**Manual slip roll for sheet metal, on its own stand**

**Who needs it**
- Small sheet-metal shops, duct fitters and schools that curve thin sheet into tubes and cones a few at a time, without power.

**What it must do**
- Take mild steel (yield up to 250 N/mm²) and soft brass up to 1.0 mm thick, in stock sheets 1000 mm wide.
- Roll full-width 1.0 mm steel into tubes of 300 mm diameter and up, in as many passes as it takes.
- Roll sheet up to 0.7 mm into tubes of 100 mm.
- Roll cones, and curve 4, 6 and 8 mm wire.
- Open from closed to at least 3 mm at the feed, for hemmed edges, and keep feeding there.
- Let a closed tube come off by hand, without tools.

**Handling**
- Crank force on the heaviest pass: 150 N or less.
- The sheet enters 650 to 850 mm above the floor.
- Room taken while rolling, crank included: at most 1600 x 450 mm.
- Mass with stand: at most 120 kg, so that two people can place it with a hoist or trolley.
- A shelf for 25 kg of tools.

**Safety and surroundings**
- Drive parts are guarded; the guard withstands a 300 N lean.
- Indoor workshop with dust and scale. Daily oiling by hand is acceptable.
- The buyer fixes the stand to concrete with four M10 anchors.

**Business**
- 600 a year.
- Middle of the market: cost matters, but it must outlast the cheapest machines.
- Standard metric fasteners. Processes and suppliers are open.

# The design

## What 1 mm of steel asks for

The full plastic moment of the widest sheet is 250 × 1000 × 1²/4 = 62.5 Nm. A 300 mm tube springs back, so under load it is bent to a radius of about 98 mm.

- **Rear roll:** with a lever of about 50 mm from the nip, 62.5/0.05 = 1250 N.
- **Torque at the rolls:** 62.5 × 0.025/0.098 = 16 Nm.
- **Pinch:** 16 Nm is 640 N at the roll faces. With friction of 0.2 on two faces, that needs 1600 N.
- **Top roll:** pinch and bending together, about 2800 N.
- **Crank:** I allow 10 Nm for bearings and gears, so 26 Nm. That allowance is an estimate.

## Three rolls, and where they stand

Two geared rolls pinch and feed the sheet; a third behind them turns it upward. The user raises the third between passes. Each end of it has its own screw, so unequal settings roll a cone.

| Choice | Taken | Alternative | Why it loses |
|---|---|---|---|
| Roll diameter | 50 mm | 60 mm | Halves the bow, but adds 20 kg: about 124 kg in all |
| | | 40 mm | Bows 2.4 times as much |
| Rear roll's path | Leans 20° toward the top roll | Upright, 67 mm behind the nip | Can't bend tighter than 42 mm radius; a 100 mm tube in 0.7 mm sheet needs about 40 |
| | | Upright, 52 mm behind | Lever drops to 41 mm, load rises to 1500 N |
| Drive between feed rolls | Two idlers in front | Roll gears in direct mesh, module 2.5 | At 3 mm opening the contact ratio is about 0.55, so the drive skips |
| Freeing the tube | Top roll swings forward | Bolted bearing caps | Needs tools, and a 15 kg roll to lift out |

The rear roll travels 48 mm. At the bottom its crest is 1.3 mm below a 1 mm sheet, for a flat pass.

## Keeping the gears in mesh while the gap changes

The roll gears have 20 teeth of module 2. Their tips are 44 mm across, so they miss each other even with the rolls closed. Two 21-tooth idlers join them, and three meshes make the rolls counter-rotate at 1:1. The lower idler stands level with the middle of the lower roll's 5 mm travel. A shift of 2.5 mm either way opens that mesh from 41.00 to only 41.08 mm.

## Setting the pinch from the front

A screw directly under the lower roll would put its knob inside the frame. Instead, a front screw pushes a wedge pin under each lower bush. One turn lifts that end of the roll 1.75 × tan 40° = 1.5 mm. The 40° slope is more than twice the friction angle up to a friction of 0.36, so the roll's weight pushes the pin back without a spring.

## Letting the tube out

The top roll's left journal runs in a square bronze sleeve that turns about an upright screw. At the right, a sliding sleeve carries the journal. Its 32 mm nose sits in a round seat, and the seat opens forward through a 25 mm mouth. Pulled out 32 mm, the nose leaves the seat and the 24 mm land on the journal passes through the mouth. The roll swings 10.8°, which puts its axis 108 mm in front of the right frame.

The left journal then carries everything. The roll's 151 N at 0.5 m gives 76 Nm, or 73 MPa in the 22 mm journal, before the release sleeve at its far end, the tube and a careless hand. Hence 42CrMo4 there. The roll's end sags an estimated 5 to 7 mm, and a ramp 9 mm deep picks it up on the way back.

## Rolls in three pieces

The lower roll with its ends is nearly 1.3 m long, and our lathe takes 1000 mm. So each body is 1000 mm, with journals pressed 50 mm into its ends at 0.045 mm interference. At a friction of 0.12 that holds over 700 Nm, against 26. A smaller bore behind each shank takes the trapped air. The lower and rear rolls have grooves for 4, 6 and 8 mm wire.

## Making 600 a year

That is enough for foundry patterns and one small mould, too few for press tools.

| Pieces | Material | Process and what it asks |
|---|---|---|
| Frames, crank | Grey iron | Sand cast, machined: draft, fillets, stock on working faces |
| Rolls | C45 | Turned, ground: centred socket mouths |
| Journals | C45; 42CrMo4 at the gears | Turned, ground; keyway or square milled |
| Support bushes, release sleeve | Grey iron | Turned from bar, oil holes drilled |
| Square sleeve | Phosphor bronze | Milled, bored |
| Gears, stub shafts | C45 | Hobbed; turned and ground |
| Wedge pins | 42CrMo4 | Turned, milled, hardened |
| Adjusting screws | 11SMnPb30 | Turned, threaded, zinc plated |
| Star knobs | Bakelite | Moulded round the screws: draft |
| Grip | Acetal | Turned |
| Base | S355, 5 mm | Laser cut, folded, powder coated |
| Stand, gear cover | S235, 2.5 mm | Same; inside radii equal to the thickness |
| Label plate | Aluminium | Cut, anodised |

Bought: screws, nuts, washers, 4 x 4 x 20 keys, the DIN 561 pivot screw and sintered idler bushes.

## Order of assembly

1. Press the journals into the rolls. Bolt the left frame to the base and lock in its stub shafts.
2. Put in the wedge pins while the slots are empty, then the left bushes, the square sleeve and its screw.
3. Enter the three rolls, then the right bushes and right frame. Set the frame in line on the rolls before tightening it.
4. Fit the release sleeve, keys, gears, end screws and cover, then the adjusters, crank and grip.
5. Bolt the stand together, bolt the machine on and anchor it.

## Check against the brief

| Target | Verdict |
|---|---|
| 1000 mm sheet | Met: 1000 mm rolls, including 1 mm end chamfers; frames 1014 mm apart. A full-width sheet crosses the wire grooves, within 54 mm of its right edge |
| 1.0 mm steel, full width, 300 mm tube | Not shown: the rolls' bow, below, is to be worked out first, then the tube tested, in several light passes. Soft brass yields lower and asks less |
| 100 mm tube in 0.7 mm sheet | Geometry allows it, down to about 60 mm; at full width the effect of the bow is still to be worked out |
| Cones; 4, 6 and 8 mm wire | Provided; to be tested |
| Feed opening 3 mm | Met: 0 to 5 mm, in mesh throughout |
| Tube off without tools | Met: the sleeve pulls out 32 mm by hand, and the roll swings 10.8°, clear of the right frame |
| Crank force 150 N | Not shown, as it rests on the estimated friction: the 200 mm arm takes 26/0.2 = 130 N, where 168 mm would take 155 N. But 0.7 mm sheet bent to 40 mm radius in one pass, 62.5 × 0.7² × 0.025/0.04 = 19 Nm, takes 29/0.2 = 145 N, too near the limit for an estimate, and needs more pinch. The friction is to be worked out from the bearing loads and measured; if it is higher, that bend must be split into two passes |
| Entry height 650–850 mm | Met: 530 + 50 + 175 = 755 mm |
| Room 1600 x 450 mm | Met: 1421 x 428 mm with the crank turning |
| 120 kg | Estimated 104 kg; to be weighed |
| Shelf, 25 kg | Met: about 67 MPa in its long rims alone, with the load at mid-length, against a yield of 235 MPa |
| Drive guarded; 300 N lean | Gears enclosed; the lean is to be tested |
| Dust; daily oiling | Oil holes at all six roll bearings; the oiling interval in dust is to be tested |
| M10 anchors | Met: 11 mm holes |
| Standard metric fasteners | Met: M6 to M12 |
| Middle-market cost, longer life | Not costed; life to be tested |

**Weak spots I accept, all but the rolls' bow and the sleeve's hold**
- On the heaviest pass the feed rolls bow about 1 mm apart at mid-span and grip at the sheet's edges. Lighter passes bring down the crank force and the pinch, but the last one still needs about 1250 N at the rear roll. So this stays open: before release I must work out how much wider the tube comes out at mid-span, and crown the rolls if it is too much.
- Only friction holds the release sleeve. The user must see that it is home before each pass. That I can't leave so: if it creeps out, the loaded roll can swing at the user. A safe hold is **missed** until a spring catch on the right frame locks the sleeve once it is fully home and opens by hand, for the price of a few more parts. Its spring, its place and the groove that it drops into have still to be worked out: the sleeve can turn on its journal, its nose is only 5 mm thick, and pulled out it stops 1 mm short of the crank arm.
- The adjusting screws have no outward stop and can be screwed right out.
- No dowels locate the frames; they are aligned on the rolls.
- The bearings are unsealed and need oil every working day.
- Unanchored, the machine tips at an estimated 116 N on the crank, whose grip rises to 929 mm above the floor.

I have yet to put the sleeve's catch into the model that follows, and I won't release it without one.

design.py (build123d, millimetres) builds the pieces and their assembly, and ends with product, the parts list, where each made piece names the folder of its shop programs. Its other words: bodies: what moves as one, the first standing still; joins: how the copies of a body hold; joints: a tree, each at 0 in the pose drawn; stops: copies that meet at the end of a range; couples: gears, screws, belts and cables; followers: pushed along until they touch; order: each copy with the way it comes from, and how far; show: about six seconds of the product at work; stands: false if it is held, hung or bolted down; mounted: what a wall, door or bench holds; pushed: stays until it is moved on; carries: the load of its use; yearly: how many are made in a year; spec: the ratings, loads, sizes and flows of such a product. Part 1 of 2:

FILE: design.py
"""Manual slip roll, 1000 mm x 50 mm, on its stand."""
from math import acos, atan2, cos, degrees, hypot, radians, sin, sqrt, tan

from build123d import *


# Stand, to be anchored to the floor; every sheet is bent at an inside radius of its thickness
STAND_L, STAND_W, STAND_H = 1110, 255, 530
TRAY_T, TOP_RIM, SHELF_Z, SHELF_RIM = 2.5, 54, 282, 34
CORNER_GAP = 0.5
LEG_W, LEG_T = 54, 2.5
LEG_X, LEG_Y = STAND_L / 2 - TRAY_T, STAND_W / 2 - TRAY_T
LEG_H = STAND_H - 2 * TRAY_T - LEG_T
BOLT_IN = 27  # from the leg's corner
BOLT_ZS = (STAND_H - TOP_RIM / 2, SHELF_Z - SHELF_RIM / 2)
ANCHOR_D, ANCHOR_IN = 11, 30  # for M10 floor anchors
CLEAR = {6: 6.6, 8: 9, 10: 11, 12: 13.5}  # ISO 273 clearance holes
PITCH = {6: 1, 8: 1.25, 10: 1.5, 12: 1.75}

# Base
BASE_W, BASE_H, BASE_T, BASE_SPAN = 160, 50, 5, 245  # under the left frame it bears the swung-out roll and its tube
DECK = STAND_H + BASE_H  # the machine's heights count from here
HOLD_DOWN = (990, 218)
LABEL = (145, 40, 0.8)

# Rolls
ROLL_L, ROLL_D, ROLL_CHAMFER = 1000, 50, 1
ROLL_Y, TOP_H = 15, 200
GAP, GAP_MAX = 1, 5
LOWER_H, MID_H = TOP_H - ROLL_D - GAP, TOP_H - ROLL_D - GAP_MAX / 2
REAR_Y, REAR_H, LEAN = 67, 190, 20
REAR_DOWN, REAR_UP = 45, 3
GROOVES = ((22, 8), (38, 6), (52, 4))  # from the right end, wire size
SOCKET_D, SHANK_L, PRESS = 24, 50, 0.045  # the lathe takes 1000, so each journal is pressed home onto its socket's flat floor
CENTRE_D, CENTRE_ANGLE = 27, 60  # the socket's mouth leads the shank in, and the roll is ground on it
AIR_D, AIR_DEPTH = 14, 80  # room under the shank for the air that it traps
JOURNAL_D, PLAY, SLIP = 22, 0.06, 0.03
OIL_D, OIL_IN = 3, 3.5  # every roll bearing has an oil hole, outside its frame and clear of the cover
END_THREAD, END_TAP, END_DRILL = 8, 15, 20

# Frames
FRAME_IN, FRAME_T, FRAME_D, FRAME_H = 507, 45, 150, 240
FRAME_OUT, FRAME_X, FRONT = FRAME_IN + FRAME_T, FRAME_IN + FRAME_T / 2, -FRAME_D / 2
STOCK, DRAFT, PARTING, EDGE_R, CORNER_R = 2, 1, 6, 4, 6
BACK_WALL, SCREW_BOSS = 33, 88  # from the rear roll's axis: across its slot, and down it
LEFT_BROW = ((-30, FRAME_H), (FRONT - STOCK, 195))
MOUTH, JAW_Y = 25, -10
MOUTH_H = TOP_H - MOUTH / 2
RAMP_Y, RAMP_L, RAMP_ANGLE = -30, 35, 15  # the mouth's floor falls 9 to the front, and picks up the swung-out roll, which sags 5 to 7
RAMP = ((RAMP_Y, MOUTH_H), (RAMP_Y - RAMP_L, MOUTH_H - RAMP_L * tan(radians(RAMP_ANGLE))))
RIGHT_BROW = ((JAW_Y, FRAME_H), (JAW_Y, MOUTH_H + STOCK), *[(y, h + STOCK) for y, h in RAMP], (FRONT - STOCK, 166))
STEP_H, STEP_W, STEP_DEPTH = 181, 30, 12  # the floor steps down at the inner face
ARCH_W, ARCH_H = 66, 10  # between the feet
POCKET_W, POCKET_H, POCKET_LOW, POCKET_DEPTH, RIB, RIB_SUNK = 53, 86, 24, 34, 10, 3  # alike in both frames
FOOT_BOLT_Y, FOOT_BOLT_L = 50, 30  # from inside the base
TOOLING_D, TOOLING_HOLES = 6.6, ((48, 120), (41, 170))  # for the screws that hold a frame on the mill
SLOT_W, SLOT_R, SLOT_STOCK = 32, 6.5, 3  # for the bushes
RECESS_W, RECESS_DEPTHS = 52, (2, 3.5)  # for the collars, the rear ones with room to tilt for a cone

# Bushes and wedges
BUSH_D, BUSH_L, COLLAR, END_PLAY, SLIDE_PLAY = 44, 51, 8.5, 0.25, 0.1
BUSH_OIL = (45, 135)  # two holes in the collar, so that one lies open at either end of a roll
WEDGE_D, WEDGE_L, WEDGE_ANGLE, WEDGE_LAND = 10, 36, 40, 1  # the roll's weight pushes it back even when dry, up to a friction of 0.36
WEDGE_SLOT, WEDGE_SLOT_DEPTH = 2, 2.5  # for a screwdriver, to set the slope upward; the bush then keeps it so
WEDGE_H = MID_H - BUSH_D / 2 * cos(radians(WEDGE_ANGLE))
WEDGE_RUN = 1 / tan(radians(WEDGE_ANGLE))  # travel for each millimetre of lift
WEDGE_TIP = ROLL_Y - BUSH_D / 2 * sin(radians(WEDGE_ANGLE)) + (LOWER_H - MID_H + WEDGE_D / 2 - WEDGE_LAND) * WEDGE_RUN
WEDGE_BORE, WEDGE_BORE_L, GAP_TAP = 10.2, 82, 53

# Adjusters
ADJUST_D, ADJUST_L, SCREW_CHAMFER = 12, 80, 1.2
STUD_L, NECK_D, NECK = 19, 9, (4, 7)  # the end that the knob is moulded on
KNOB_D, KNOB_T, KNOB_H, KNOB_HUB, LOBES, SCALLOP_R, SCALLOP, KNOB_DRAFT = 45, 14, 24, 21, 7, 10, 2.5, 3

# Top roll's pivot and release
BLOCK_L, BLOCK_W, BLOCK_H, BLOCK_TAPER, PIVOT_SEAT, PIVOT_SEAT_D = 58, 38, 36, 10, 5, 8.7  # the seat takes a DIN 561 M12 dog point
RELIEF_R, RELIEFS = 6, (BLOCK_W - 8, BLOCK_H - 8)  # for the cutter, in the window's corners
SWING, PIVOT_L = 10.8, 40
SPOT_D, SPOT_H = 24, FRAME_H - STOCK  # spot face for the lock nut
SLEEVE_D, SLEEVE_L, SLEEVE_END_R = 44, 120, 4
NOSE_D, SEAT_DEPTH, PULL = 32, 24, 32  # the nose locks the roll in the right frame
LEAD_L, LEAD_ANGLE = 3, 15  # on the nose: it lifts the roll off the mouth's floor
NOSE_L, SLEEVE_X = SEAT_DEPTH + 1, FRAME_OUT - SEAT_DEPTH
SLEEVE_BORE_L, SLEEVE_CUP, SLEEVE_OIL_Z = 68, 30, 32

# Gears
MODULE, ROLL_TEETH, IDLER_TEETH, PRESSURE_ANGLE, BACKLASH = 2, 20, 21, 20, 0.2
FACE, GEAR_HUB_D, GEAR_HUB_L, GEAR_BORE = 20, 30, 8, 18
GEAR_L = FACE + GEAR_HUB_L
GEAR_IN = FRAME_X + BLOCK_L / 2 + 0.5
GEAR_OUT = GEAR_IN + GEAR_L
KEY, KEY_L, KEY_SUNK, KEYWAY_W, KEYWAY_TO = 4, 20, 2.5, 4.05, 10.8
STUB_D, STUB_L, BOSS_D = 16, 70, 30
IDLER_BORE, BUSH_PRESS = 20, 0.045  # ISO 2795 bush 16 x 20 x 20, s7 in H7
BOSS_H = GEAR_IN + GEAR_HUB_L - END_PLAY - FRAME_OUT
STUB_DEPTH, STUB_SCREW_L = STUB_L - FACE - 2 * END_PLAY, 30  # pushed home, a stub leaves its idler the end play
STUB_FLAT, STUB_FLAT_L, STUB_FLAT_Z = 6.5, 12, STUB_DEPTH - BOSS_H - FRAME_T / 2  # for the set screw
MESH = MODULE * (ROLL_TEETH + IDLER_TEETH) / 2
IDLER_1 = (ROLL_Y - MESH, MID_H)
REACH = Vector(ROLL_Y, TOP_H) - Vector(IDLER_1)
SPREAD = acos((REACH.length**2 + (MODULE * IDLER_TEETH) ** 2 - MESH**2) / (2 * REACH.length * MODULE * IDLER_TEETH))
IDLER_2 = tuple(Vector(IDLER_1) + REACH.normalized().rotate(Axis.Z, degrees(SPREAD)) * MODULE * IDLER_TEETH)[:2]
IDLERS = (IDLER_1, IDLER_2)

# Gear cover
COVER_T, COVER_DEPTH, COVER_LAP, COVER_LOW, COVER_BACK = 2.5, 66.5, 16.5, 87, 85  # the stand's sheet, stout enough to lean on
COVER_GAP = 1  # off the frame's cast face
COVER_X = FRAME_OUT + COVER_GAP + COVER_DEPTH
COVER_OUTLINE = ((COVER_BACK, COVER_LOW), (COVER_BACK, FRAME_H), LEFT_BROW[0], (FRONT - COVER_T, LEFT_BROW[1][1]), (FRONT - COVER_T, COVER_LOW))
COVER_LAP_H = 105
COVER_SCREW_IN, COVER_SCREW_L, COVER_SCREW_HS = 8.5, 16, (138, 182)

# Crank
CRANK_X, CRANK_R, HUB_D, HUB_L, SQUARE = 652, 200, 38, 45, 16
ARM_Z, ARM_T, ARM_W, ARM_DRAFT = 36, 14, (30, 20), 2
EYE_D, EYE_TOP, SET_SCREW_Z, SET_SCREW_L = 28, 51, 16, 10
GRIP_D, GRIP_L, GRIP_END_R = 25, 90, 3
GRIP_BORE, GRIP_CUP, GRIP_CUP_L = 10.5, 17, 14  # it turns on an M10 bolt

# Journals, from the roll's end outward
GEAR_JOURNAL_L, GEAR_SEAT_L = GEAR_IN - ROLL_L / 2, GEAR_L - 0.5
REAR_JOURNAL_L = BUSH_L
SLEEVE_JOURNAL_L = SLEEVE_X + SLEEVE_BORE_L + PULL - ROLL_L / 2
LAND_L = SLEEVE_X - 1 - ROLL_L / 2  # here the shank runs on: it rides on the mouth's floor, and keeps the running face 1 clear of it
CRANK_JOURNAL_L = CRANK_X + HUB_L - ROLL_L / 2

# Standard parts: bore, outside and thickness of washers; across flats and height of hexagons
WASHER = {6: (6.4, 12, 1.6), 12: (13, 37, 3)}
SPRING_WASHER = {6: (6.1, 11.8, 1.6), 8: (8.1, 14.8, 2), 12: (12.2, 21.1, 2.5)}
END_WASHER = (9, 28, 3)
NUT = {10: (16, 8.4), 12: (18, 10.8)}
FLANGE_NUT = {8: (13, 8, 17.9, 1.2), 10: (15, 10, 21.8, 1.5)}  # then the flange's diameter and rim
HEX_HEAD = {12: (18, 7.5)}
PIVOT_HEAD, DOG_D, DOG_L = (16, 9), 8.5, 6  # DIN 561 M12

UP = (Align.CENTER, Align.CENTER, Align.MIN)
DOWN = (Align.CENTER, Align.CENTER, Align.MAX)
SIDES = (-1, 1)
REAR = Pos(REAR_Y, REAR_H) * Rot(0, 0, LEAN)  # the rear roll on a frame's face; y runs up its slot


def on_slot(across, along):
    return tuple((REAR * Pos(across, along)).position)[:2]


# ---------------------------------------------------------------- sheet metal

def folded(*corners, t):
    """The section of a sheet whose middle runs through the corners."""
    with BuildSketch() as section:
        with BuildLine():
            FilletPolyline(*corners, radius=1.5 * t)
        trace(line_width=t)
    return section.sketch


def tray(length, width, rim):
    """Lies upside down: four rims with relieved corners, and a bolt hole at each end of each."""
    t = TRAY_T
    with BuildPart() as part:
        for plane, span, run, reach in ((Plane.YZ, width, length, LEG_X), (Plane.XZ, length, width, LEG_Y)):
            wall = (span - t) / 2
            with BuildSketch(plane):
                add(folded((-wall, rim), (-wall, t / 2), (wall, t / 2), (wall, rim), t=t))
            extrude(amount=run / 2 - 2 * t, both=True)
            with BuildSketch(plane):
                with Locations((-wall, rim), (wall, rim)):
                    Rectangle(t, rim - 2 * t, align=(Align.CENTER, Align.MAX))
            extrude(amount=run / 2 - t - CORNER_GAP, both=True)
            with Locations(plane), Locations([(0, rim / 2, s * (reach - BOLT_IN)) for s in SIDES]):
                Cylinder(CLEAR[8] / 2, span, rotation=(0, 90, 0), mode=Mode.SUBTRACT)
    return part.part


def make_stand_top():
    with BuildPart() as top:
        add(tray(STAND_L, STAND_W, TOP_RIM))
        with GridLocations(*HOLD_DOWN, 2, 2):
            Hole(CLEAR[10] / 2, TRAY_T)
    return top.part


SHELF_L, SHELF_W = 2 * (LEG_X - LEG_T), 2 * (LEG_Y - LEG_T)


def make_shelf():
    return tray(SHELF_L, SHELF_W, SHELF_RIM)


def make_leg():
    with BuildPart() as leg:
        with BuildSketch():
            add(folded((LEG_W, LEG_T / 2), (LEG_T / 2, LEG_T / 2), (LEG_T / 2, LEG_W), t=LEG_T))
        extrude(amount=LEG_H, dir=(0, 0, 1))
        for plane in (Plane.XZ, Plane.YZ):
            with Locations(plane), Locations([(BOLT_IN, z - LEG_T) for z in BOLT_ZS]):
                Hole(CLEAR[8] / 2, LEG_T)
    return leg.part


def make_foot():
    with BuildPart() as foot:
        with BuildSketch() as plan:
            Rectangle(LEG_W, LEG_W, align=Align.MIN)
            fillet(plan.vertices().sort_by_distance((0, 0, 0))[0], 2 * LEG_T)
            fillet(plan.vertices().sort_by_distance((0, 0, 0))[-1], LEG_T)
            with Locations((ANCHOR_IN, ANCHOR_IN)):
                Circle(ANCHOR_D / 2, mode=Mode.SUBTRACT)
        extrude(amount=LEG_T)
    return foot.part


def make_base():
    wall, low, high = (BASE_W - BASE_T) / 2, BASE_T / 2, BASE_H - BASE_T / 2
    with BuildPart() as base:
        with BuildSketch(Plane.YZ):
            add(folded((-BASE_SPAN / 2, low), (-wall, low), (-wall, high), (wall, high), (wall, low), (BASE_SPAN / 2, low), t=BASE_T))
        extrude(amount=STAND_L / 2, both=True)
        with GridLocations(*HOLD_DOWN, 2, 2):
            Hole(CLEAR[10] / 2, BASE_H)
        with GridLocations(2 * FRAME_X, 2 * FOOT_BOLT_Y, 2, 2):
            Hole(CLEAR[12] / 2, BASE_H)
    return base.part


def make_label():
    with BuildPart() as label:
        with BuildSketch():
            RectangleRounded(*LABEL[:2], 2)
        extrude(amount=LABEL[2])
    return label.part


COVER_HOLE_Z = COVER_X - FRAME_OUT + COVER_SCREW_IN


def cover_line(by):
    """The cover's outline, moved inward."""
    corners = [Vector(p) for p in COVER_OUTLINE]
    ways = [(b - a).normalized() for a, b in zip(corners, corners[1:])]
    return [p + (u + v).rotate(Axis.Z, 90) * by / (1 + u.dot(v)) for p, u, v in zip(corners, ways[:1] + ways, ways + ways[-1:])]


def make_cover():
    with BuildPart() as cover:
        with BuildSketch():
            add(folded(*cover_line(COVER_T / 2), t=COVER_T))
        extrude(amount=COVER_DEPTH, dir=(0, 0, 1))
        with Locations((FRONT, COVER_LOW, COVER_DEPTH)):
            Box(COVER_T, COVER_LAP_H, COVER_LAP, align=(Align.MAX, Align.MIN, Align.MIN))
        with Locations(Plane.YZ.offset(FRONT)), Locations([(h, COVER_HOLE_Z) for h in COVER_SCREW_HS]):
            Hole(CLEAR[6] / 2, COVER_T)
    return cover.part


def make_cover_end():
    """It stands inside the cover's edge; its flange closes the underside."""
    low = COVER_LOW + COVER_T / 2
    with BuildPart() as end:
        with BuildSketch(Plane.YZ.offset(FRONT)):
            add(folded((FRAME_H, COVER_T / 2), (low, COVER_T / 2), (low, COVER_DEPTH), t=COVER_T))
        extrude(amount=COVER_BACK - FRONT, dir=(1, 0, 0))
        with BuildSketch() as outline:
            Polygon(*cover_line(COVER_T), align=None)
            fillet(outline.vertices().sort_by(Axis.Y)[2:], COVER_T)
        extrude(amount=COVER_DEPTH, mode=Mode.INTERSECT)
    return end.part


# ---------------------------------------------------------------- frames: x to the rear, y up, the outer face on z = 0

# Each slot: its middle, and the travel of its bush
SLOTS = ((Pos(ROLL_Y, MID_H), GAP_MAX), (REAR * Pos(0, (REAR_UP - REAR_DOWN) / 2), REAR_UP + REAR_DOWN))


def slots(less=0):
    with BuildSketch() as sketch:
        for middle, travel in SLOTS:
            with Locations(middle):
                RectangleRounded(SLOT_W - 2 * less, BUSH_D + travel - 2 * less, SLOT_R)
    return sketch.sketch


def recess(middle, travel):
    with BuildSketch() as sketch:
        with Locations(middle):
            SlotCenterToCenter(travel, RECESS_W, rotation=90)
    return sketch.sketch


def mouth():
    with BuildSketch() as sketch:
        SlotCenterPoint(((ROLL_Y + FRONT) / 2, TOP_H), (ROLL_Y, TOP_H), MOUTH)
        top, foot = (Vector(p) for p in RAMP)
        beyond = 2 * foot - top
        Polygon(top, (top.X, TOP_H + MOUTH / 2), (beyond.X, TOP_H + MOUTH / 2), beyond, align=None)
    return sketch.sketch


def floor_step():
    with BuildSketch() as sketch:
        SlotCenterPoint(((ROLL_Y + FRONT) / 2, STEP_H + STEP_W / 2), (ROLL_Y, STEP_H + STEP_W / 2), STEP_W)
    return sketch.sketch


def window():
    """Its corners are relieved for the square sleeve."""
    with BuildSketch() as sketch:
        with Locations((ROLL_Y, TOP_H)):
            Rectangle(BLOCK_W, BLOCK_H)
            with GridLocations(*RELIEFS, 2, 2):
                Circle(RELIEF_R)
    return sketch.sketch


def edge_hole(x, y, heading, d, depth, z=FRAME_T / 2, tap=0, tap_depth=0):
    """A hole drilled into a frame's edge; heading 0 runs to the rear, 90 up."""
    return dict(at=Vector(x, y, z), along=Vector(1, 0, 0).rotate(Axis.Z, heading), d=d, depth=depth, tap=tap, tap_depth=tap_depth)


FRAME_HOLES = [
    *[edge_hole(s * FOOT_BOLT_Y, 0, 90, 10.2, POCKET_LOW + 12, tap=12, tap_depth=POCKET_LOW + 8) for s in SIDES],
    edge_hole(FRONT, WEDGE_H, 0, WEDGE_BORE, WEDGE_BORE_L, tap=ADJUST_D, tap_depth=GAP_TAP),
    edge_hole(*on_slot(0, -SCREW_BOSS - 1), 90 + LEAN, 10.2, 32, tap=ADJUST_D, tap_depth=27)]
LEFT_HOLES = [
    edge_hole(ROLL_Y, SPOT_H, -90, 10.2, 32, tap=12, tap_depth=26),
    *[edge_hole(FRONT, y, 0, 6.8, x - FRONT, tap=8, tap_depth=x - FRONT - 4) for x, y in IDLERS],
    *[edge_hole(FRONT, y, 0, 5, COVER_SCREW_L + 1, z=COVER_SCREW_IN, tap=6, tap_depth=COVER_SCREW_L - 3) for y in COVER_SCREW_HS]]


def drilled(hole):
    with BuildPart() as room:
        with Locations(Plane(hole["at"], z_dir=hole["along"])):
            Cylinder(hole["d"] / 2, hole["depth"], align=UP)
            Cylinder(hole["tap"] / 2, hole["tap_depth"], align=UP)
    return room.part


def drafted(sketch, parting, ends, angle):
    """The sketch at the height of the parting, drawn out to each end with draft."""
    halves = []
    for face in sketch.faces():
        for z in ends:
            with BuildPart() as half:
                extrude(Pos(0, 0, parting) * face, abs(z - parting), dir=(0, 0, z - parting))
                walls = [f for f in half.faces() if abs(f.normal_at().Z) < 0.5]
                draft(walls, Plane((0, 0, parting), z_dir=(0, 0, z - parting)), angle)
            halves.append(half.part)
    return halves


def rim_at(builder, *heights):
    return [e for e in builder.edges() if any(abs(e.center().Z - z) < 0.01 for z in heights)]


def frame_casting(brow, cored):
    """As cast, with stock on the feet, the front edge and in the slots."""
    back = FRAME_D / 2
    heel = on_slot(BACK_WALL, -SCREW_BOSS)
    throat = (back, heel[1] - (heel[0] - back) * tan(radians(LEAN)))
    crown = (heel[0] - (FRAME_H - heel[1]) * tan(radians(LEAN)), FRAME_H)
    arch = [(-ARCH_W / 2, -STOCK), (2 - ARCH_W / 2, ARCH_H), (ARCH_W / 2 - 2, ARCH_H), (ARCH_W / 2, -STOCK)]
    with BuildSketch() as outline:
        Polygon((FRONT - STOCK, -STOCK), *arch, (back, -STOCK), throat, heel, crown, *brow, align=None)
        fillet([outline.vertices().sort_by_distance(p)[0] for p in (throat, heel, crown)], 2 * CORNER_R)
        fillet([outline.vertices().sort_by_distance(p)[0] for p in ((FRONT, 0), *arch, (back, 0), *brow)], CORNER_R)
    with BuildSketch() as pockets:
        with Locations((0, POCKET_LOW + POCKET_H / 2)), GridLocations(POCKET_W + RIB, 0, 2, 1):
            RectangleRounded(POCKET_W, POCKET_H, CORNER_R)
    with BuildSketch() as over_rib:
        with Locations((0, POCKET_LOW + POCKET_H / 2)):
            RectangleRounded(2 * POCKET_W + RIB, POCKET_H, CORNER_R)
    with BuildPart() as casting:
        add(drafted(outline.sketch, PARTING, (0, FRAME_T), DRAFT))
        fillet(rim_at(casting, 0, FRAME_T), EDGE_R)
        add(drafted(pockets.sketch, FRAME_T, [FRAME_T - POCKET_DEPTH], 2 * DRAFT), mode=Mode.SUBTRACT)
        fillet(rim_at(casting, FRAME_T - POCKET_DEPTH), EDGE_R)
        add(drafted(over_rib.sketch, FRAME_T, [FRAME_T - RIB_SUNK], 2 * DRAFT), mode=Mode.SUBTRACT)
        add(drafted(cored, PARTING, (0, FRAME_T), -1.5 * DRAFT), mode=Mode.SUBTRACT)
    return casting.part


def frame(casting):
    """The machining that both frames share."""
    with BuildPart() as machined:
        add(casting)
        split(bisect_by=Plane.ZX, keep=Keep.TOP)
        split(bisect_by=Plane.YZ.offset(FRONT), keep=Keep.TOP)
        extrude(slots(), FRAME_T, mode=Mode.SUBTRACT)
        for slot, depth in zip(SLOTS, RECESS_DEPTHS):
            extrude(Pos(0, 0, FRAME_T) * recess(*slot), -depth, mode=Mode.SUBTRACT)
        add([drilled(hole) for hole in FRAME_HOLES], mode=Mode.SUBTRACT)
        with Locations(*TOOLING_HOLES):
            Hole(TOOLING_D / 2)
    return machined.part


def left_casting():
    cored = slots(SLOT_STOCK) + Pos(ROLL_Y, TOP_H) * RectangleRounded(BLOCK_W - 2 * SLOT_STOCK, BLOCK_H - 2 * SLOT_STOCK, SLOT_R)
    with BuildPart() as casting:
        add(frame_casting(LEFT_BROW, cored))
        with Locations(*IDLERS):
            Cone(BOSS_D / 2 - 1, BOSS_D / 2, BOSS_H + STOCK, align=DOWN)
        fillet(casting.edges(Select.LAST).group_by(Axis.Z)[-1], EDGE_R - 1)
    return casting.part

def make_left_frame():
    body, opening = frame(left_casting()), window()
    with BuildPart() as left:
        add(body)
        split(bisect_by=Plane.XY.offset(-BOSS_H), keep=Keep.TOP)
        extrude(opening, FRAME_T, mode=Mode.SUBTRACT)
        with Locations([(*centre, -BOSS_H) for centre in IDLERS]):
            Cylinder(STUB_D / 2, STUB_DEPTH, align=UP, mode=Mode.SUBTRACT)
            Hole(TOOLING_D / 2)  # to drive a stub shaft out
        add([drilled(hole) for hole in LEFT_HOLES], mode=Mode.SUBTRACT)
        with Locations(Plane(LEFT_HOLES[0]["at"], z_dir=(0, 1, 0))):
            Cylinder(SPOT_D / 2, STOCK, align=UP, mode=Mode.SUBTRACT)
    return left.part

def right_casting():
    return frame_casting(RIGHT_BROW, slots(SLOT_STOCK))


def make_right_frame():
    body, opening, step = frame(right_casting()), mouth(), floor_step()
    with BuildPart() as right:
        add(body)
        extrude(opening, FRAME_T, dir=(0, 0, 1), mode=Mode.SUBTRACT)
        extrude(Pos(0, 0, FRAME_T) * step, -STEP_DEPTH, mode=Mode.SUBTRACT)
        with Locations((ROLL_Y, TOP_H)):
            Cylinder(NOSE_D / 2, SEAT_DEPTH, align=UP, mode=Mode.SUBTRACT)
        mirror(about=Plane.XY, mode=Mode.REPLACE)
    return right.part


# ---------------------------------------------------------------- turned pieces, along z

def stepped(*steps, start=0, ends=1):
    """A shaft of (diameter, length) steps with chamfered ends."""
    with BuildPart() as shaft:
        for d, length in steps:
            with Locations((0, 0, start)):
                Cylinder(d / 2, length, align=UP)
            start += length
        rims = shaft.edges().filter_by(GeomType.CIRCLE).sort_by(Axis.Z)
        chamfer([rims[0], rims[-1]], ends)
    return shaft.part


def end_tapped(shaft):
    with BuildPart() as tapped:
        add(shaft)
        with Locations(tapped.faces().sort_by(Axis.Z)[-1]):
            CounterBoreHole(3.4, END_THREAD / 2, END_TAP, END_DRILL)
    return tapped.part


def make_plain_roll():
    with BuildPart() as roll:
        add(stepped((ROLL_D, ROLL_L), start=-ROLL_L / 2, ends=ROLL_CHAMFER))
        with Locations(*roll.faces().filter_by(Plane.XY)):
            CounterSinkHole(SOCKET_D / 2, CENTRE_D / 2, SHANK_L, CENTRE_ANGLE)
            Hole(AIR_D / 2, AIR_DEPTH)
    return roll.part


def make_grooved_roll():
    with BuildPart() as roll:
        add(make_plain_roll())
        for back, wire in GROOVES:
            with Locations((0, 0, ROLL_L / 2 - back)):
                Torus(ROLL_D / 2, wire / 2, mode=Mode.SUBTRACT)
    return roll.part


def journal(length, *more, land=0):
    """The shank lies below z = 0, in the roll."""
    return stepped((SOCKET_D + PRESS, SHANK_L + land), (JOURNAL_D - PLAY, length - land), *more, start=-SHANK_L)


KEY_Z = GEAR_JOURNAL_L + GEAR_SEAT_L / 2


def make_gear_journal():
    with BuildPart() as shaft:
        add(end_tapped(journal(GEAR_JOURNAL_L, (GEAR_BORE - SLIP, GEAR_SEAT_L))))
        with BuildSketch(Plane.YZ.offset(GEAR_BORE / 2 - KEY_SUNK)):
            with Locations((0, KEY_Z)):
                SlotOverall(KEY_L, KEY, rotation=90)
        extrude(amount=KEY, mode=Mode.SUBTRACT)
    return shaft.part


def make_rear_journal():
    return journal(REAR_JOURNAL_L)


def make_sleeve_journal():
    return end_tapped(journal(SLEEVE_JOURNAL_L, land=LAND_L))


def make_crank_journal():
    with BuildPart() as shaft:
        add(journal(CRANK_JOURNAL_L))
        with BuildSketch(Plane.XY.offset(CRANK_JOURNAL_L)):
            Circle(JOURNAL_D)
            Rectangle(SQUARE - PLAY, SQUARE - PLAY, mode=Mode.SUBTRACT)
        extrude(amount=-HUB_L, mode=Mode.SUBTRACT)
    return shaft.part


def make_stub_shaft():
    with BuildPart() as stub:
        add(end_tapped(stepped((STUB_D - PLAY, STUB_L))))
        with Locations((-STUB_FLAT, 0, STUB_FLAT_Z)):
            Box(STUB_D, STUB_D, STUB_FLAT_L, align=(Align.MAX, Align.CENTER, Align.CENTER), mode=Mode.SUBTRACT)
    return stub.part


def make_support_bush():
    with BuildPart() as bush:
        add(stepped((BUSH_D, BUSH_L), ends=0.5))
        Hole(JOURNAL_D / 2)
        with Locations((0, 0, COLLAR)), GridLocations(SLOT_W - SLIDE_PLAY + BUSH_D, 0, 2, 1):
            Box(BUSH_D, BUSH_D, BUSH_L, align=UP, mode=Mode.SUBTRACT)
        with Locations([Pos(0, 0, OIL_IN) * Rot(-90, 90 - angle, 0) for angle in BUSH_OIL]):
            Cylinder(OIL_D / 2, BUSH_D, align=UP, mode=Mode.SUBTRACT)
    return bush.part


BLOCK_SIDE = (BLOCK_W - SLIDE_PLAY) / 2
BLOCK_END = BLOCK_SIDE - BLOCK_L / 2 * tan(radians(BLOCK_TAPER))
BLOCK_PLAN = [(-BLOCK_L / 2, -BLOCK_END), (0, -BLOCK_SIDE), (BLOCK_L / 2, -BLOCK_END), (BLOCK_L / 2, BLOCK_END), (0, BLOCK_SIDE), (-BLOCK_L / 2, BLOCK_END)]
BLOCK_TOP = (BLOCK_H - SLIDE_PLAY) / 2


def make_square_sleeve():
    """The bore runs along x; the tapered flanks let it swing in the window."""
    with BuildPart() as block:
        with BuildSketch():
            Polygon(*BLOCK_PLAN, align=None)
        extrude(amount=BLOCK_TOP, both=True)
        with Locations(Plane.YZ):
            Hole(JOURNAL_D / 2)
        with Locations((0, 0, BLOCK_TOP)):
            Hole(PIVOT_SEAT_D / 2, PIVOT_SEAT)
        with Locations((BLOCK_L / 2 - OIL_IN, 0, BLOCK_TOP)):
            Hole(OIL_D / 2, BLOCK_TOP)
    return block.part


def make_release_sleeve():
    with BuildPart() as sleeve:
        Cylinder((NOSE_D - PLAY) / 2, NOSE_L, align=UP)
        with Locations((0, 0, NOSE_L)):
            Cylinder(SLEEVE_D / 2, SLEEVE_L - NOSE_L, align=UP)
        rims = sleeve.edges().filter_by(GeomType.CIRCLE).group_by(Axis.Z)
        chamfer(rims[1].sort_by(SortBy.RADIUS)[-1], 1)
        tip = sleeve.faces().sort_by(Axis.Z)[0]
        chamfer(tip.edges(), LEAD_L * tan(radians(LEAD_ANGLE)), LEAD_L, reference=tip)
        fillet(sleeve.edges().sort_by(Axis.Z)[-1], SLEEVE_END_R)
        with Locations((0, 0, SLEEVE_L)):
            CounterBoreHole(JOURNAL_D / 2, SLEEVE_CUP / 2, SLEEVE_L - SLEEVE_BORE_L)
        with Locations((0, 0, SLEEVE_OIL_Z)):
            Cylinder(OIL_D / 2, SLEEVE_D, rotation=(-90, 0, 0), align=UP, mode=Mode.SUBTRACT)
    return sleeve.part


def make_wedge_pin():
    """The slope faces +x and ends at the tip, on z = 0."""
    with BuildPart() as pin:
        Cylinder(WEDGE_D / 2, WEDGE_L, align=DOWN)
        chamfer(pin.edges().sort_by(Axis.Z)[0], 0.5)
        split(bisect_by=Plane((WEDGE_LAND - WEDGE_D / 2, 0, 0), z_dir=(WEDGE_RUN, 0, 1)), keep=Keep.BOTTOM)
        with BuildSketch(Plane.XZ):
            with Locations((0, -WEDGE_L)):
                SlotOverall(2 * WEDGE_SLOT_DEPTH, WEDGE_SLOT, rotation=90)
        extrude(amount=WEDGE_D, both=True, mode=Mode.SUBTRACT)
    return pin.part


def make_adjusting_screw():
    """M12 below z = 0; the neck and a knurl above it hold the knob."""
    return stepped((ADJUST_D, ADJUST_L + NECK[0]), (NECK_D, NECK[1] - NECK[0]), (ADJUST_D, STUD_L - NECK[1]), start=-ADJUST_L, ends=SCREW_CHAMFER)


KNOB_PARTING = KNOB_H - KNOB_T / 2


def knob_body():
    with BuildSketch() as star:
        Circle(KNOB_D / 2)
        with PolarLocations(KNOB_D / 2 + SCALLOP_R - SCALLOP, LOBES):
            Circle(SCALLOP_R, mode=Mode.SUBTRACT)
        fillet(star.vertices(), 5)
    with BuildPart() as knob:
        add(drafted(star.sketch, KNOB_PARTING, (KNOB_H - KNOB_T, KNOB_H), KNOB_DRAFT))
        fillet(rim_at(knob, KNOB_H - KNOB_T, KNOB_H), 3)
        Cone(KNOB_HUB / 2, KNOB_HUB / 2 + 2, KNOB_H - KNOB_T, align=UP)
        fillet(knob.edges(Select.LAST).filter_by(GeomType.CIRCLE).sort_by(Axis.Z)[-1], 2)
    return knob.part


def make_star_knob():
    return knob_body() - make_adjusting_screw()


def teeth(count):
    """An involute gear's outline, with a tooth on +x."""
    pitch = MODULE * count / 2
    base, root, tip = pitch * cos(radians(PRESSURE_ANGLE)), pitch - 1.25 * MODULE, pitch + MODULE

    def involute(r):
        return degrees(sqrt((r / base) ** 2 - 1) - acos(base / r))

    def flank(r, side):
        half = 90 / count - degrees(BACKLASH / 2 / pitch) + involute(pitch) - involute(max(r, base))
        return Vector(r, 0).rotate(Axis.Z, side * half)

    with BuildSketch() as tooth:
        with BuildLine():
            for side in SIDES:
                Spline([flank(base + (tip - base) * (k / 5) ** 2, side) for k in range(6)])
                Line(flank(root - 1, side), flank(base, side))
            ThreePointArc(flank(tip, -1), (tip, 0), flank(tip, 1))
            Line(flank(root - 1, -1), flank(root - 1, 1))
        make_face()
    with BuildSketch() as gear:
        Circle(root)
        with PolarLocations(0, count):
            add(tooth.sketch)
        fillet([v for v in gear.vertices() if abs(hypot(v.X, v.Y) - root) < 0.01], 0.45 * MODULE)
    return gear.sketch


def make_roll_gear():
    outline = teeth(ROLL_TEETH)
    with BuildPart() as gear:
        extrude(outline, FACE, dir=(0, 0, 1))
        Cylinder(GEAR_HUB_D / 2, GEAR_L, align=UP)
        Hole(GEAR_BORE / 2)
        Box(KEYWAY_TO, KEYWAY_W, GEAR_L, align=(Align.MIN, Align.CENTER, Align.MIN), mode=Mode.SUBTRACT)
    return gear.part


def make_idler_gear():
    outline = teeth(IDLER_TEETH)
    with BuildPart() as gear:
        extrude(outline, FACE, dir=(0, 0, 1))
        Hole(IDLER_BORE / 2)
    return gear.part


def crank_casting():
    """The arm runs along +x; the eye's top has stock."""
    with BuildSketch() as arm:
        Polygon((0, -ARM_W[0] / 2), (CRANK_R, -ARM_W[1] / 2), (CRANK_R, ARM_W[1] / 2), (0, ARM_W[0] / 2), align=None)
    hub, eye = Circle(HUB_D / 2), Pos(CRANK_R, 0) * Circle(EYE_D / 2)
    faces, eye_ends = (ARM_Z - ARM_T / 2, ARM_Z + ARM_T / 2), (ARM_Z - ARM_T / 2 - 2, EYE_TOP + STOCK)
    with BuildPart() as casting:
        add(drafted(arm.sketch, ARM_Z, faces, ARM_DRAFT))
        fillet([e for e in rim_at(casting, *faces) if e.length > CRANK_R / 2], EDGE_R)
        add(drafted(hub, ARM_Z, (0, HUB_L), ARM_DRAFT) + drafted(eye, ARM_Z, eye_ends, ARM_DRAFT))
        fillet(rim_at(casting, 0, HUB_L, *eye_ends), 1.5)
    return casting.part


def make_crank():
    body = crank_casting()
    with BuildPart() as crank:
        add(body)
        split(bisect_by=Plane.XY.offset(EYE_TOP), keep=Keep.BOTTOM)
        Box(SQUARE, SQUARE, HUB_L, align=UP, mode=Mode.SUBTRACT)
        with Locations((CRANK_R, 0, 0)):
            Hole(10 / 2)
        with Locations(Plane((0, 0, SET_SCREW_Z), z_dir=(-1, 0, 0))):
            Cylinder(6 / 2, HUB_D, align=UP, mode=Mode.SUBTRACT)
    return crank.part


def make_grip():
    with BuildPart() as grip:
        Cylinder(GRIP_D / 2, GRIP_L, align=UP)
        chamfer(grip.edges().sort_by(Axis.Z)[0], 1)
        fillet(grip.edges().sort_by(Axis.Z)[-1], GRIP_END_R)
        with Locations((0, 0, GRIP_L)):
            CounterBoreHole(GRIP_BORE / 2, GRIP_CUP / 2, GRIP_CUP_L)
    return grip.part


# ---------------------------------------------------------------- standard parts

def ring(bore, outside, height):
    with BuildPart() as part:
        Cylinder(outside / 2, height, align=UP)
        Hole(bore / 2)
    return part.part


def hexagon(flats, height):
    with BuildPart() as part:
        Cylinder(flats * 0.58, height, align=UP)
        chamfer(part.edges().filter_by(GeomType.CIRCLE), flats * 0.075)
        with BuildSketch():
            RegularPolygon(flats / 2, 6, major_radius=False)
        extrude(amount=height, mode=Mode.INTERSECT)
    return part.part


def nut(d):
    return hexagon(*NUT[d]) - Cylinder(d / 2, 4 * d)


def flange_nut(d):
    flats, height, flange, rim = FLANGE_NUT[d]
    with BuildPart() as part:
        add(hexagon(flats, height))
        Cylinder(flange / 2, rim, align=UP)
        with Locations((0, 0, rim)):
            Cone(flange / 2, flats / 2, rim * 0.75, align=UP)
        Hole(d / 2)
    return part.part


def hex_screw(d, length):
    return hexagon(*HEX_HEAD[d]) + Cylinder(d / 2, length, align=DOWN)


def pivot_screw():
    with BuildPart() as screw:
        add(hexagon(*PIVOT_HEAD))
        Cylinder(12 / 2, PIVOT_L - DOG_L, align=DOWN)
        Cylinder(DOG_D / 2, PIVOT_L, align=DOWN)
    return screw.part


def socket_screw(d, length, head_d, head_h, key, dome=0.5):
    with BuildPart() as screw:
        if head_h:
            Cylinder(head_d / 2, head_h, align=UP)
            fillet(screw.edges().sort_by(Axis.Z)[-1], dome)
        Cylinder(d / 2, length, align=DOWN)
        with BuildSketch(Plane.XY.offset(head_h)):
            RegularPolygon(key / 2, 6, major_radius=False)
        extrude(amount=-key * 0.6, mode=Mode.SUBTRACT)
    return screw.part


def parallel_key():
    with BuildPart() as key:
        with BuildSketch(Plane.YZ):
            SlotOverall(KEY_L, KEY, rotation=90)
        extrude(amount=KEY)
    return key.part


# ---------------------------------------------------------------- places

def across(x, y, h, turn=0, way=1):
    """On an axis parallel to the rolls; z points to the right (way 1) or left (-1), and x to the rear before the turn."""
    return Pos(x, y, DECK + h) * Rot(turn, 0, 0) * Plane(origin=(0, 0, 0), x_dir=(0, 1, 0), z_dir=(way, 0, 0)).location


def facing(x, y, z, way):
    return Plane((x, y, z), z_dir=way).location


def lift(z):
    return Pos(0, 0, z)


def meshed(centre, turn, count, other, other_count):
    """The turn at which the other gear's gaps meet this one's teeth."""
    line = degrees(atan2(other[1] - centre[1], other[0] - centre[0]))
    return line + 180 + 180 / other_count - (turn - line) * count / other_count


def point(place):
    return list(place.position)


def copies(name, *numbers):
    return [f"{name}-{n}" for n in numbers]


def put(names, way, travel):
    return {"put": [names] if isinstance(names, str) else names, "from": list(way), "travel": travel}


LOWER, TOP, BACK = (ROLL_Y, LOWER_H), (ROLL_Y, TOP_H), (REAR_Y, REAR_H)
TURN_1 = meshed(LOWER, 0, ROLL_TEETH, IDLER_1, IDLER_TEETH)
TURN_2 = meshed(IDLER_1, TURN_1, IDLER_TEETH, IDLER_2, IDLER_TEETH)
TURN_TOP = meshed(IDLER_2, TURN_2, IDLER_TEETH, TOP, ROLL_TEETH)
GEARED = ((*LOWER, 0), (*TOP, TURN_TOP))
IDLING = ((*IDLER_1, TURN_1), (*IDLER_2, TURN_2))
UP_SLOT = Vector(0, -sin(radians(LEAN)), cos(radians(LEAN)))

CORNERS = ((-1, -1), (1, -1), (1, 1), (-1, 1))
LEGS = [Pos(sx * LEG_X, sy * LEG_Y) * Rot(0, 0, 90 * k) for k, (sx, sy) in enumerate(CORNERS)]
STAND_BOLTS = [leg * facing(*at, z, way) * lift(proud) for z, proud in zip(BOLT_ZS, (TRAY_T, 0)) for leg in LEGS
               for at, way in (((BOLT_IN, 0), (0, -1, 0)), ((0, BOLT_IN), (-1, 0, 0)))]
STAND_NUTS = [bolt * lift(-TRAY_T - LEG_T) * Rot(180, 0, 0) for bolt in STAND_BOLTS]
BASE_BOLTS = [Pos(sx * HOLD_DOWN[0] / 2, sy * HOLD_DOWN[1] / 2, STAND_H + BASE_T) for sx, sy in CORNERS]
BASE_NUTS = [bolt * lift(-BASE_T - TRAY_T) * Rot(180, 0, 0) for bolt in BASE_BOLTS]
FRAME_BOLTS = [facing(sx * FRAME_X, sy * FOOT_BOLT_Y, DECK - BASE_T, (0, 0, -1)) for sx in SIDES for sy in SIDES]
COVER_SCREWS = [facing(COVER_SCREW_IN - FRAME_OUT, FRONT - COVER_T, DECK + h, (0, -1, 0)) for h in COVER_SCREW_HS]
ADJUSTERS = [*[facing(s * FRAME_X, WEDGE_TIP - WEDGE_L - ADJUST_L, DECK + WEDGE_H, (0, -1, 0)) for s in SIDES],
             *[facing(s * FRAME_X, REAR_Y, DECK + REAR_H, -UP_SLOT) * lift(BUSH_D / 2 + ADJUST_L) for s in SIDES]]
WEDGES = [Plane((s * FRAME_X, WEDGE_TIP, DECK + WEDGE_H), x_dir=(0, 0, 1), z_dir=(0, 1, 0)).location for s in SIDES]
SHAFT_ENDS = [*[across(-GEAR_OUT, *g, way=-1) for g in GEARED], *[across(-GEAR_OUT - END_PLAY, *i, way=-1) for i in IDLERS],
              across(ROLL_L / 2 + SLEEVE_JOURNAL_L, *TOP)]
PIVOT = Pos(-FRAME_X, ROLL_Y, DECK + TOP_H)
CRANK = across(CRANK_X, *LOWER, -90)
EYE = CRANK * Pos(CRANK_R, 0, EYE_TOP)
GRIP = EYE * lift(NUT[10][1] + END_PLAY)

if __name__ == "__main__":
    leg, foot, grooved_roll, gear_journal, rear_journal = make_leg(), make_foot(), make_grooved_roll(), make_gear_journal(), make_rear_journal()
    bush, wedge, adjuster, knob = make_support_bush(), make_wedge_pin(), make_adjusting_screw(), make_star_knob()
    roll_gear, idler, stub = make_roll_gear(), make_idler_gear(), make_stub_shaft()
    stand_bolt, stand_nut = socket_screw(8, 16, 14, 4.4, 5, dome=3.7), flange_nut(8)
    assembly = Compound(children=[
        Pos(0, 0, STAND_H) * Rot(180, 0, 0) * make_stand_top(),  # Stand top-1
        Pos(0, 0, SHELF_Z) * Rot(180, 0, 0) * make_shelf(),  # Shelf-1
        *[p * lift(LEG_T) * leg for p in LEGS],  # Leg
        *[p * foot for p in LEGS],  # Foot
        *[p * stand_bolt for p in STAND_BOLTS],  # Stand bolt
        *[p * stand_nut for p in STAND_NUTS],  # Flange nut M8
        lift(STAND_H) * make_base(),  # Base-1
        lift(DECK) * make_label(),  # Label plate-1
        *[p * socket_screw(10, 20, 17.5, 5.5, 6, dome=4.7) for p in BASE_BOLTS],  # Base bolt
        *[p * flange_nut(10) for p in BASE_NUTS],  # Flange nut M10
        across(-FRAME_OUT, 0, 0) * make_left_frame(),  # Left frame-1
        across(FRAME_OUT, 0, 0) * make_right_frame(),  # Right frame-1
        *[p * ring(*WASHER[12]) for p in FRAME_BOLTS],  # Washer M12
        *[p * lift(WASHER[12][2]) * ring(*SPRING_WASHER[12]) for p in FRAME_BOLTS],  # Spring washer M12
        *[p * lift(WASHER[12][2] + SPRING_WASHER[12][2]) * hex_screw(12, FOOT_BOLT_L) for p in FRAME_BOLTS],  # Frame bolt
        across(0, *TOP) * make_plain_roll(),  # Plain roll-1
        *[across(0, *axis) * grooved_roll for axis in (LOWER, BACK)],  # Grooved roll
        *[across(-ROLL_L / 2, *g, way=-1) * gear_journal for g in GEARED],  # Gear journal

        *[across(s * ROLL_L / 2, *BACK, way=s) * rear_journal for s in SIDES],  # Rear journal
        across(ROLL_L / 2, *TOP) * make_sleeve_journal(),  # Sleeve journal-1
        across(ROLL_L / 2, *LOWER) * make_crank_journal(),  # Crank journal-1
        *[across(s * (ROLL_L / 2 + END_PLAY), *axis, lean + 90 - 90 * s, s) * bush for axis, lean in ((LOWER, 0), (BACK, LEAN)) for s in SIDES],  # Support bush
        *[p * wedge for p in WEDGES],  # Wedge pin
        *[p * adjuster for p in ADJUSTERS],  # Adjusting screw
        *[p * knob for p in ADJUSTERS],  # Star knob
        PIVOT * make_square_sleeve(),  # Square sleeve-1
        PIVOT * lift(BLOCK_TOP - PIVOT_SEAT + END_PLAY + PIVOT_L) * pivot_screw(),  # Pivot screw-1
        PIVOT * lift(SPOT_H - TOP_H) * nut(12),  # Lock nut-1
        across(SLEEVE_X, *TOP) * make_release_sleeve(),  # Release sleeve-1
        *[across(-ROLL_L / 2 - KEY_Z, *g) * Pos(GEAR_BORE / 2 - KEY_SUNK, 0) * parallel_key() for g in GEARED],  # Key
        *[across(-GEAR_OUT, *g) * roll_gear for g in GEARED],  # Roll gear
        *[across(-GEAR_OUT, *i) * idler for i in IDLING],  # Idler gear
        *[across(-GEAR_OUT, *i) * ring(STUB_D, IDLER_BORE + BUSH_PRESS, FACE) for i in IDLERS],  # Idler bush
        *[p * lift(-STUB_L) * stub for p in SHAFT_ENDS[2:4]],  # Stub shaft

        *[facing(-FRAME_X, y - STUB_FLAT - STUB_SCREW_L, DECK + h, (0, -1, 0)) * socket_screw(8, STUB_SCREW_L, 0, 0, 4) for y, h in IDLERS],  # Stub set screw
        *[p * ring(*END_WASHER) for p in SHAFT_ENDS],  # End washer
        *[p * lift(END_WASHER[2]) * ring(*SPRING_WASHER[8]) for p in SHAFT_ENDS],  # Spring washer M8
        *[p * lift(END_WASHER[2] + SPRING_WASHER[8][2]) * socket_screw(8, 16, 13, 8, 6) for p in SHAFT_ENDS],  # End screw
        across(-COVER_X, 0, 0) * make_cover(),  # Gear cover-1
        across(-COVER_X, 0, 0) * make_cover_end(),  # Cover end-1
        *[p * ring(*WASHER[6]) for p in COVER_SCREWS],  # Washer M6
        *[p * lift(WASHER[6][2]) * ring(*SPRING_WASHER[6]) for p in COVER_SCREWS],  # Spring washer M6
        *[p * lift(WASHER[6][2] + SPRING_WASHER[6][2]) * socket_screw(6, COVER_SCREW_L, 10.5, 3.3, 4, dome=2.8) for p in COVER_SCREWS],  # Cover screw
        CRANK * make_crank(),  # Crank-1
        CRANK * facing(-(SQUARE - PLAY) / 2 - SET_SCREW_L, 0, SET_SCREW_Z, (-1, 0, 0)) * socket_screw(6, SET_SCREW_L, 0, 0, 3),  # Crank set screw-1
        EYE * nut(10),  # Grip nut-1
        GRIP * make_grip(),  # Grip-1
        GRIP * lift(GRIP_L - GRIP_CUP_L + END_PLAY) * socket_screw(10, 100, 16, 10, 8),  # Grip bolt-1
    ])

RED, WHITE = "#e02a26 paint", "#e9ecf0 paint"
PLUS_X, MINUS_X, PLUS_Y, MINUS_Y, PLUS_Z, MINUS_Z = (1, 0, 0), (-1, 0, 0), (0, 1, 0), (0, -1, 0), (0, 0, 1), (0, 0, -1)
MM = 360 / PITCH[ADJUST_D]  # degrees of an adjusting screw for a millimetre
GAP_RANGE, REAR_RANGE = (GAP - GAP_MAX, GAP), (-REAR_DOWN, REAR_UP)
BENDING, PINCH = 1250, 1600  # newtons on the rear and the lower roll
TOP_LOAD = UP_SLOT * BENDING + Vector(PLUS_Z) * PINCH
ADJUSTER_NAMES = ("left gap", "right gap", "left radius", "right radius")


def made(folder, material, finish, threads=()):
    return {"folder": folder, "material": material, "finish": finish, **({"threads": list(threads)} if threads else {})}


def bought(name, **more):
    return {"bought": name, **more}


def thread(male, d, start, end):
    return {"male": male, "d": d, "pitch": PITCH[d], "from": list(start), "to": list(end)}


def frame_threads(holes, side):
    return [thread(False, h["tap"], *[(p.X, p.Y, side * p.Z) for p in (h["at"], h["at"] + h["along"] * h["tap_depth"])]) for h in holes]


def hinge(name, on, moves, place, **more):
    return {"name": name, "type": "hinge", "on": on, "moves": moves, "at": point(place), "axis": list(place.z_axis.direction), **more}


def slide(name, on, moves, place, axis, travel):
    return {"name": name, "type": "slide", "on": on, "moves": moves, "at": point(place), "axis": list(axis), "range": list(travel)}


def carriage(name, moves, axis, way, travel):
    """Two bushes in their slots: the roll rises with its left end, and tilts to follow its right."""
    tilt = degrees((travel[1] - travel[0]) / (2 * FRAME_X))
    return {"name": name, "type": "turn-slide", "on": "frame", "moves": moves, "at": point(across(-FRAME_X, *axis)), "axis": list(way),
            "about": list(Vector(PLUS_X).cross(way)), "range": {"slide": list(travel), "turn": [-tilt, tilt]}}


def from_inside(places, name):
    """Nuts reach the stand's inside from the front, under the rims."""
    return [{"put": [f"{name}-{n}"], "path": [list(place.z_axis.direction * 18), [-place.position.X / 6, 0, -70], [0, -300, 0]]}
            for n, place in enumerate(places, 1)]


def each(places, *names, first=1):
    """Steps that put one copy of each name on each place, from along its z."""
    return [put(f"{name}-{n}", place.z_axis.direction, 45) for n, place in enumerate(places, first) for name in names]


def group(name, *steps):
    return {"group": name, "steps": [{"put": [steps[0]]}, *steps[1:]]}


product = {
    "name": "Manual slip roll 1000 x 50, on its stand",
    "yearly": 600,
    "pieces": {
        "Stand top": made("stand_top", "mild steel S235", RED),
        "Shelf": made("shelf", "mild steel S235", RED),
        "Leg": made("leg", "mild steel S235", RED),
        "Foot": made("foot", "mild steel S235", RED),
        "Base": made("base", "structural steel S355", RED),  # S355MC, the grade for tight cold bends
        "Label plate": made("label_plate", "aluminium 5052-H32", "aluminium"),
        "Gear cover": made("gear_cover", "mild steel S235", WHITE),
        "Cover end": made("cover_end", "mild steel S235", WHITE),
        "Left frame": made("left_frame", "cast iron", WHITE, frame_threads(FRAME_HOLES + LEFT_HOLES, 1)),
        "Right frame": made("right_frame", "cast iron", WHITE, frame_threads(FRAME_HOLES, -1)),
        "Crank": made("crank", "cast iron", WHITE),
        "Plain roll": made("plain_roll", "steel C45", "polished steel"),
        "Grooved roll": made("grooved_roll", "steel C45", "polished steel"),
        "Gear journal": made("gear_journal", "alloy steel 42CrMo4", "steel"),  # tempered as sold; it alone carries the swung-out roll
        "Rear journal": made("rear_journal", "steel C45", "steel"),
        "Sleeve journal": made("sleeve_journal", "steel C45", "steel"),
        "Crank journal": made("crank_journal", "steel C45", "steel"),
        "Support bush": made("support_bush", "cast iron", "steel"),
        "Square sleeve": made("square_sleeve", "phosphor bronze", "bronze"),
        "Release sleeve": made("release_sleeve", "cast iron", "zinc steel"),  # it is the top roll's bearing: iron bar, like the bushes
        "Stub shaft": made("stub_shaft", "steel C45", "steel"),
        "Roll gear": made("roll_gear", "steel C45", "steel"),
        "Idler gear": made("idler_gear", "steel C45", "steel"),
        "Wedge pin": made("wedge_pin", "alloy steel 42CrMo4", "blackened steel"),
        "Adjusting screw": made("adjusting_screw", "free-cutting steel 11SMnPb30", "zinc steel", [thread(True, ADJUST_D, (0, 0, -ADJUST_L), (0, 0, NECK[0]))]),
        "Star knob": made("star_knob", "bakelite", "black plastic"),
        "Grip": made("grip", "acetal (POM)", "black plastic"),
        "Stand bolt": bought("ISO7380 M8x16", finish="zinc steel"),
        "Base bolt": bought("ISO7380 M10x20", finish="blackened steel"),
        "Frame bolt": bought("ISO4017 M12x30"),
        "Pivot screw": bought("DIN 561 hexagon set screw with dog point M12x40", material="steel", finish="blackened steel",
                              threads=[thread(True, 12, (0, 0, 0), (0, 0, DOG_L - PIVOT_L))]),
        "Lock nut": bought("ISO4032 M12", finish="blackened steel"),
        "End screw": bought("ISO4762 M8x16"),
        "Cover screw": bought("ISO7380 M6x16", finish="blackened steel"),
        "Grip bolt": bought("ISO4762 M10x100", finish="blackened steel"),
        "Stub set screw": bought("ISO4026 M8x30"),
        "Crank set screw": bought("ISO4026 M6x10"),
        "Grip nut": bought("ISO4032 M10"),
        **{f"Flange nut M{d}": bought(f"DIN 6923 serrated flange nut M{d}", material="steel", finish="zinc steel",
                                      threads=[thread(False, d, (0, 0, 0), (0, 0, FLANGE_NUT[d][1]))]) for d in FLANGE_NUT},
        "Washer M6": bought("ISO7089 M6"),
        "Washer M12": bought("ISO 7093 large washer M12", material="steel", finish="zinc steel"),
        **{f"Spring washer M{d}": bought(f"DIN 127 spring washer M{d}", material="spring steel", finish="zinc steel") for d in SPRING_WASHER},
        "End washer": bought("ISO 7094 large washer M8", material="steel", finish="zinc steel"),
        "Key": bought("DIN 6885 A parallel key 4x4x20", material="steel C45", finish="steel"),
        "Idler bush": bought("ISO 2795 sintered bronze bush 16x20x20", material="sintered bronze", finish="bronze"),
    },
    "bodies": {
        "frame": ["Base-1"],
        **{f"{name} screw": [f"Adjusting screw-{n}", f"Star knob-{n}"] for n, name in enumerate(ADJUSTER_NAMES, 1)},
        "left wedge": ["Wedge pin-1"],
        "right wedge": ["Wedge pin-2"],
        "lower bushes": copies("Support bush", 1, 2),
        "rear bushes": copies("Support bush", 3, 4),
        "lower roll": ["Grooved roll-1", "Gear journal-1", "Crank journal-1", "Key-1", "Roll gear-1", "End washer-1", "Spring washer M8-1",
                       "End screw-1", "Crank-1", "Crank set screw-1", "Grip nut-1", "Grip bolt-1"],
        "grip": ["Grip-1"],
        "rear roll": ["Grooved roll-2", *copies("Rear journal", 1, 2)],
        "lower idler": ["Idler gear-1", "Idler bush-1"],
        "upper idler": ["Idler gear-2", "Idler bush-2"],
        "square sleeve": ["Square sleeve-1"],
        "top roll": ["Plain roll-1", "Gear journal-2", "Sleeve journal-1", "Key-2", "Roll gear-2",
                     *[c for name in ("End washer", "Spring washer M8", "End screw") for c in copies(name, 2, 5)]],
        "release sleeve": ["Release sleeve-1"],
    },
    "joins": [
        *[[f"Foot-{n}", f"Leg-{n}", "weld"] for n in range(1, 5)],  # fillet weld inside the angle
        *[[f"Star knob-{n}", f"Adjusting screw-{n}", "overmould"] for n in range(1, 5)],
        *[[f"Idler bush-{n}", f"Idler gear-{n}", "press"] for n in (1, 2)],
        *[[name, "Grooved roll-1", "press"] for name in ("Gear journal-1", "Crank journal-1")],
        *[[name, "Grooved roll-2", "press"] for name in copies("Rear journal", 1, 2)],
        *[[name, "Plain roll-1", "press"] for name in ("Gear journal-2", "Sleeve journal-1")],
        ["Cover end-1", "Gear cover-1", "weld"],  # TIG, ground smooth
        ["Label plate-1", "Base-1", "glue"],
    ],
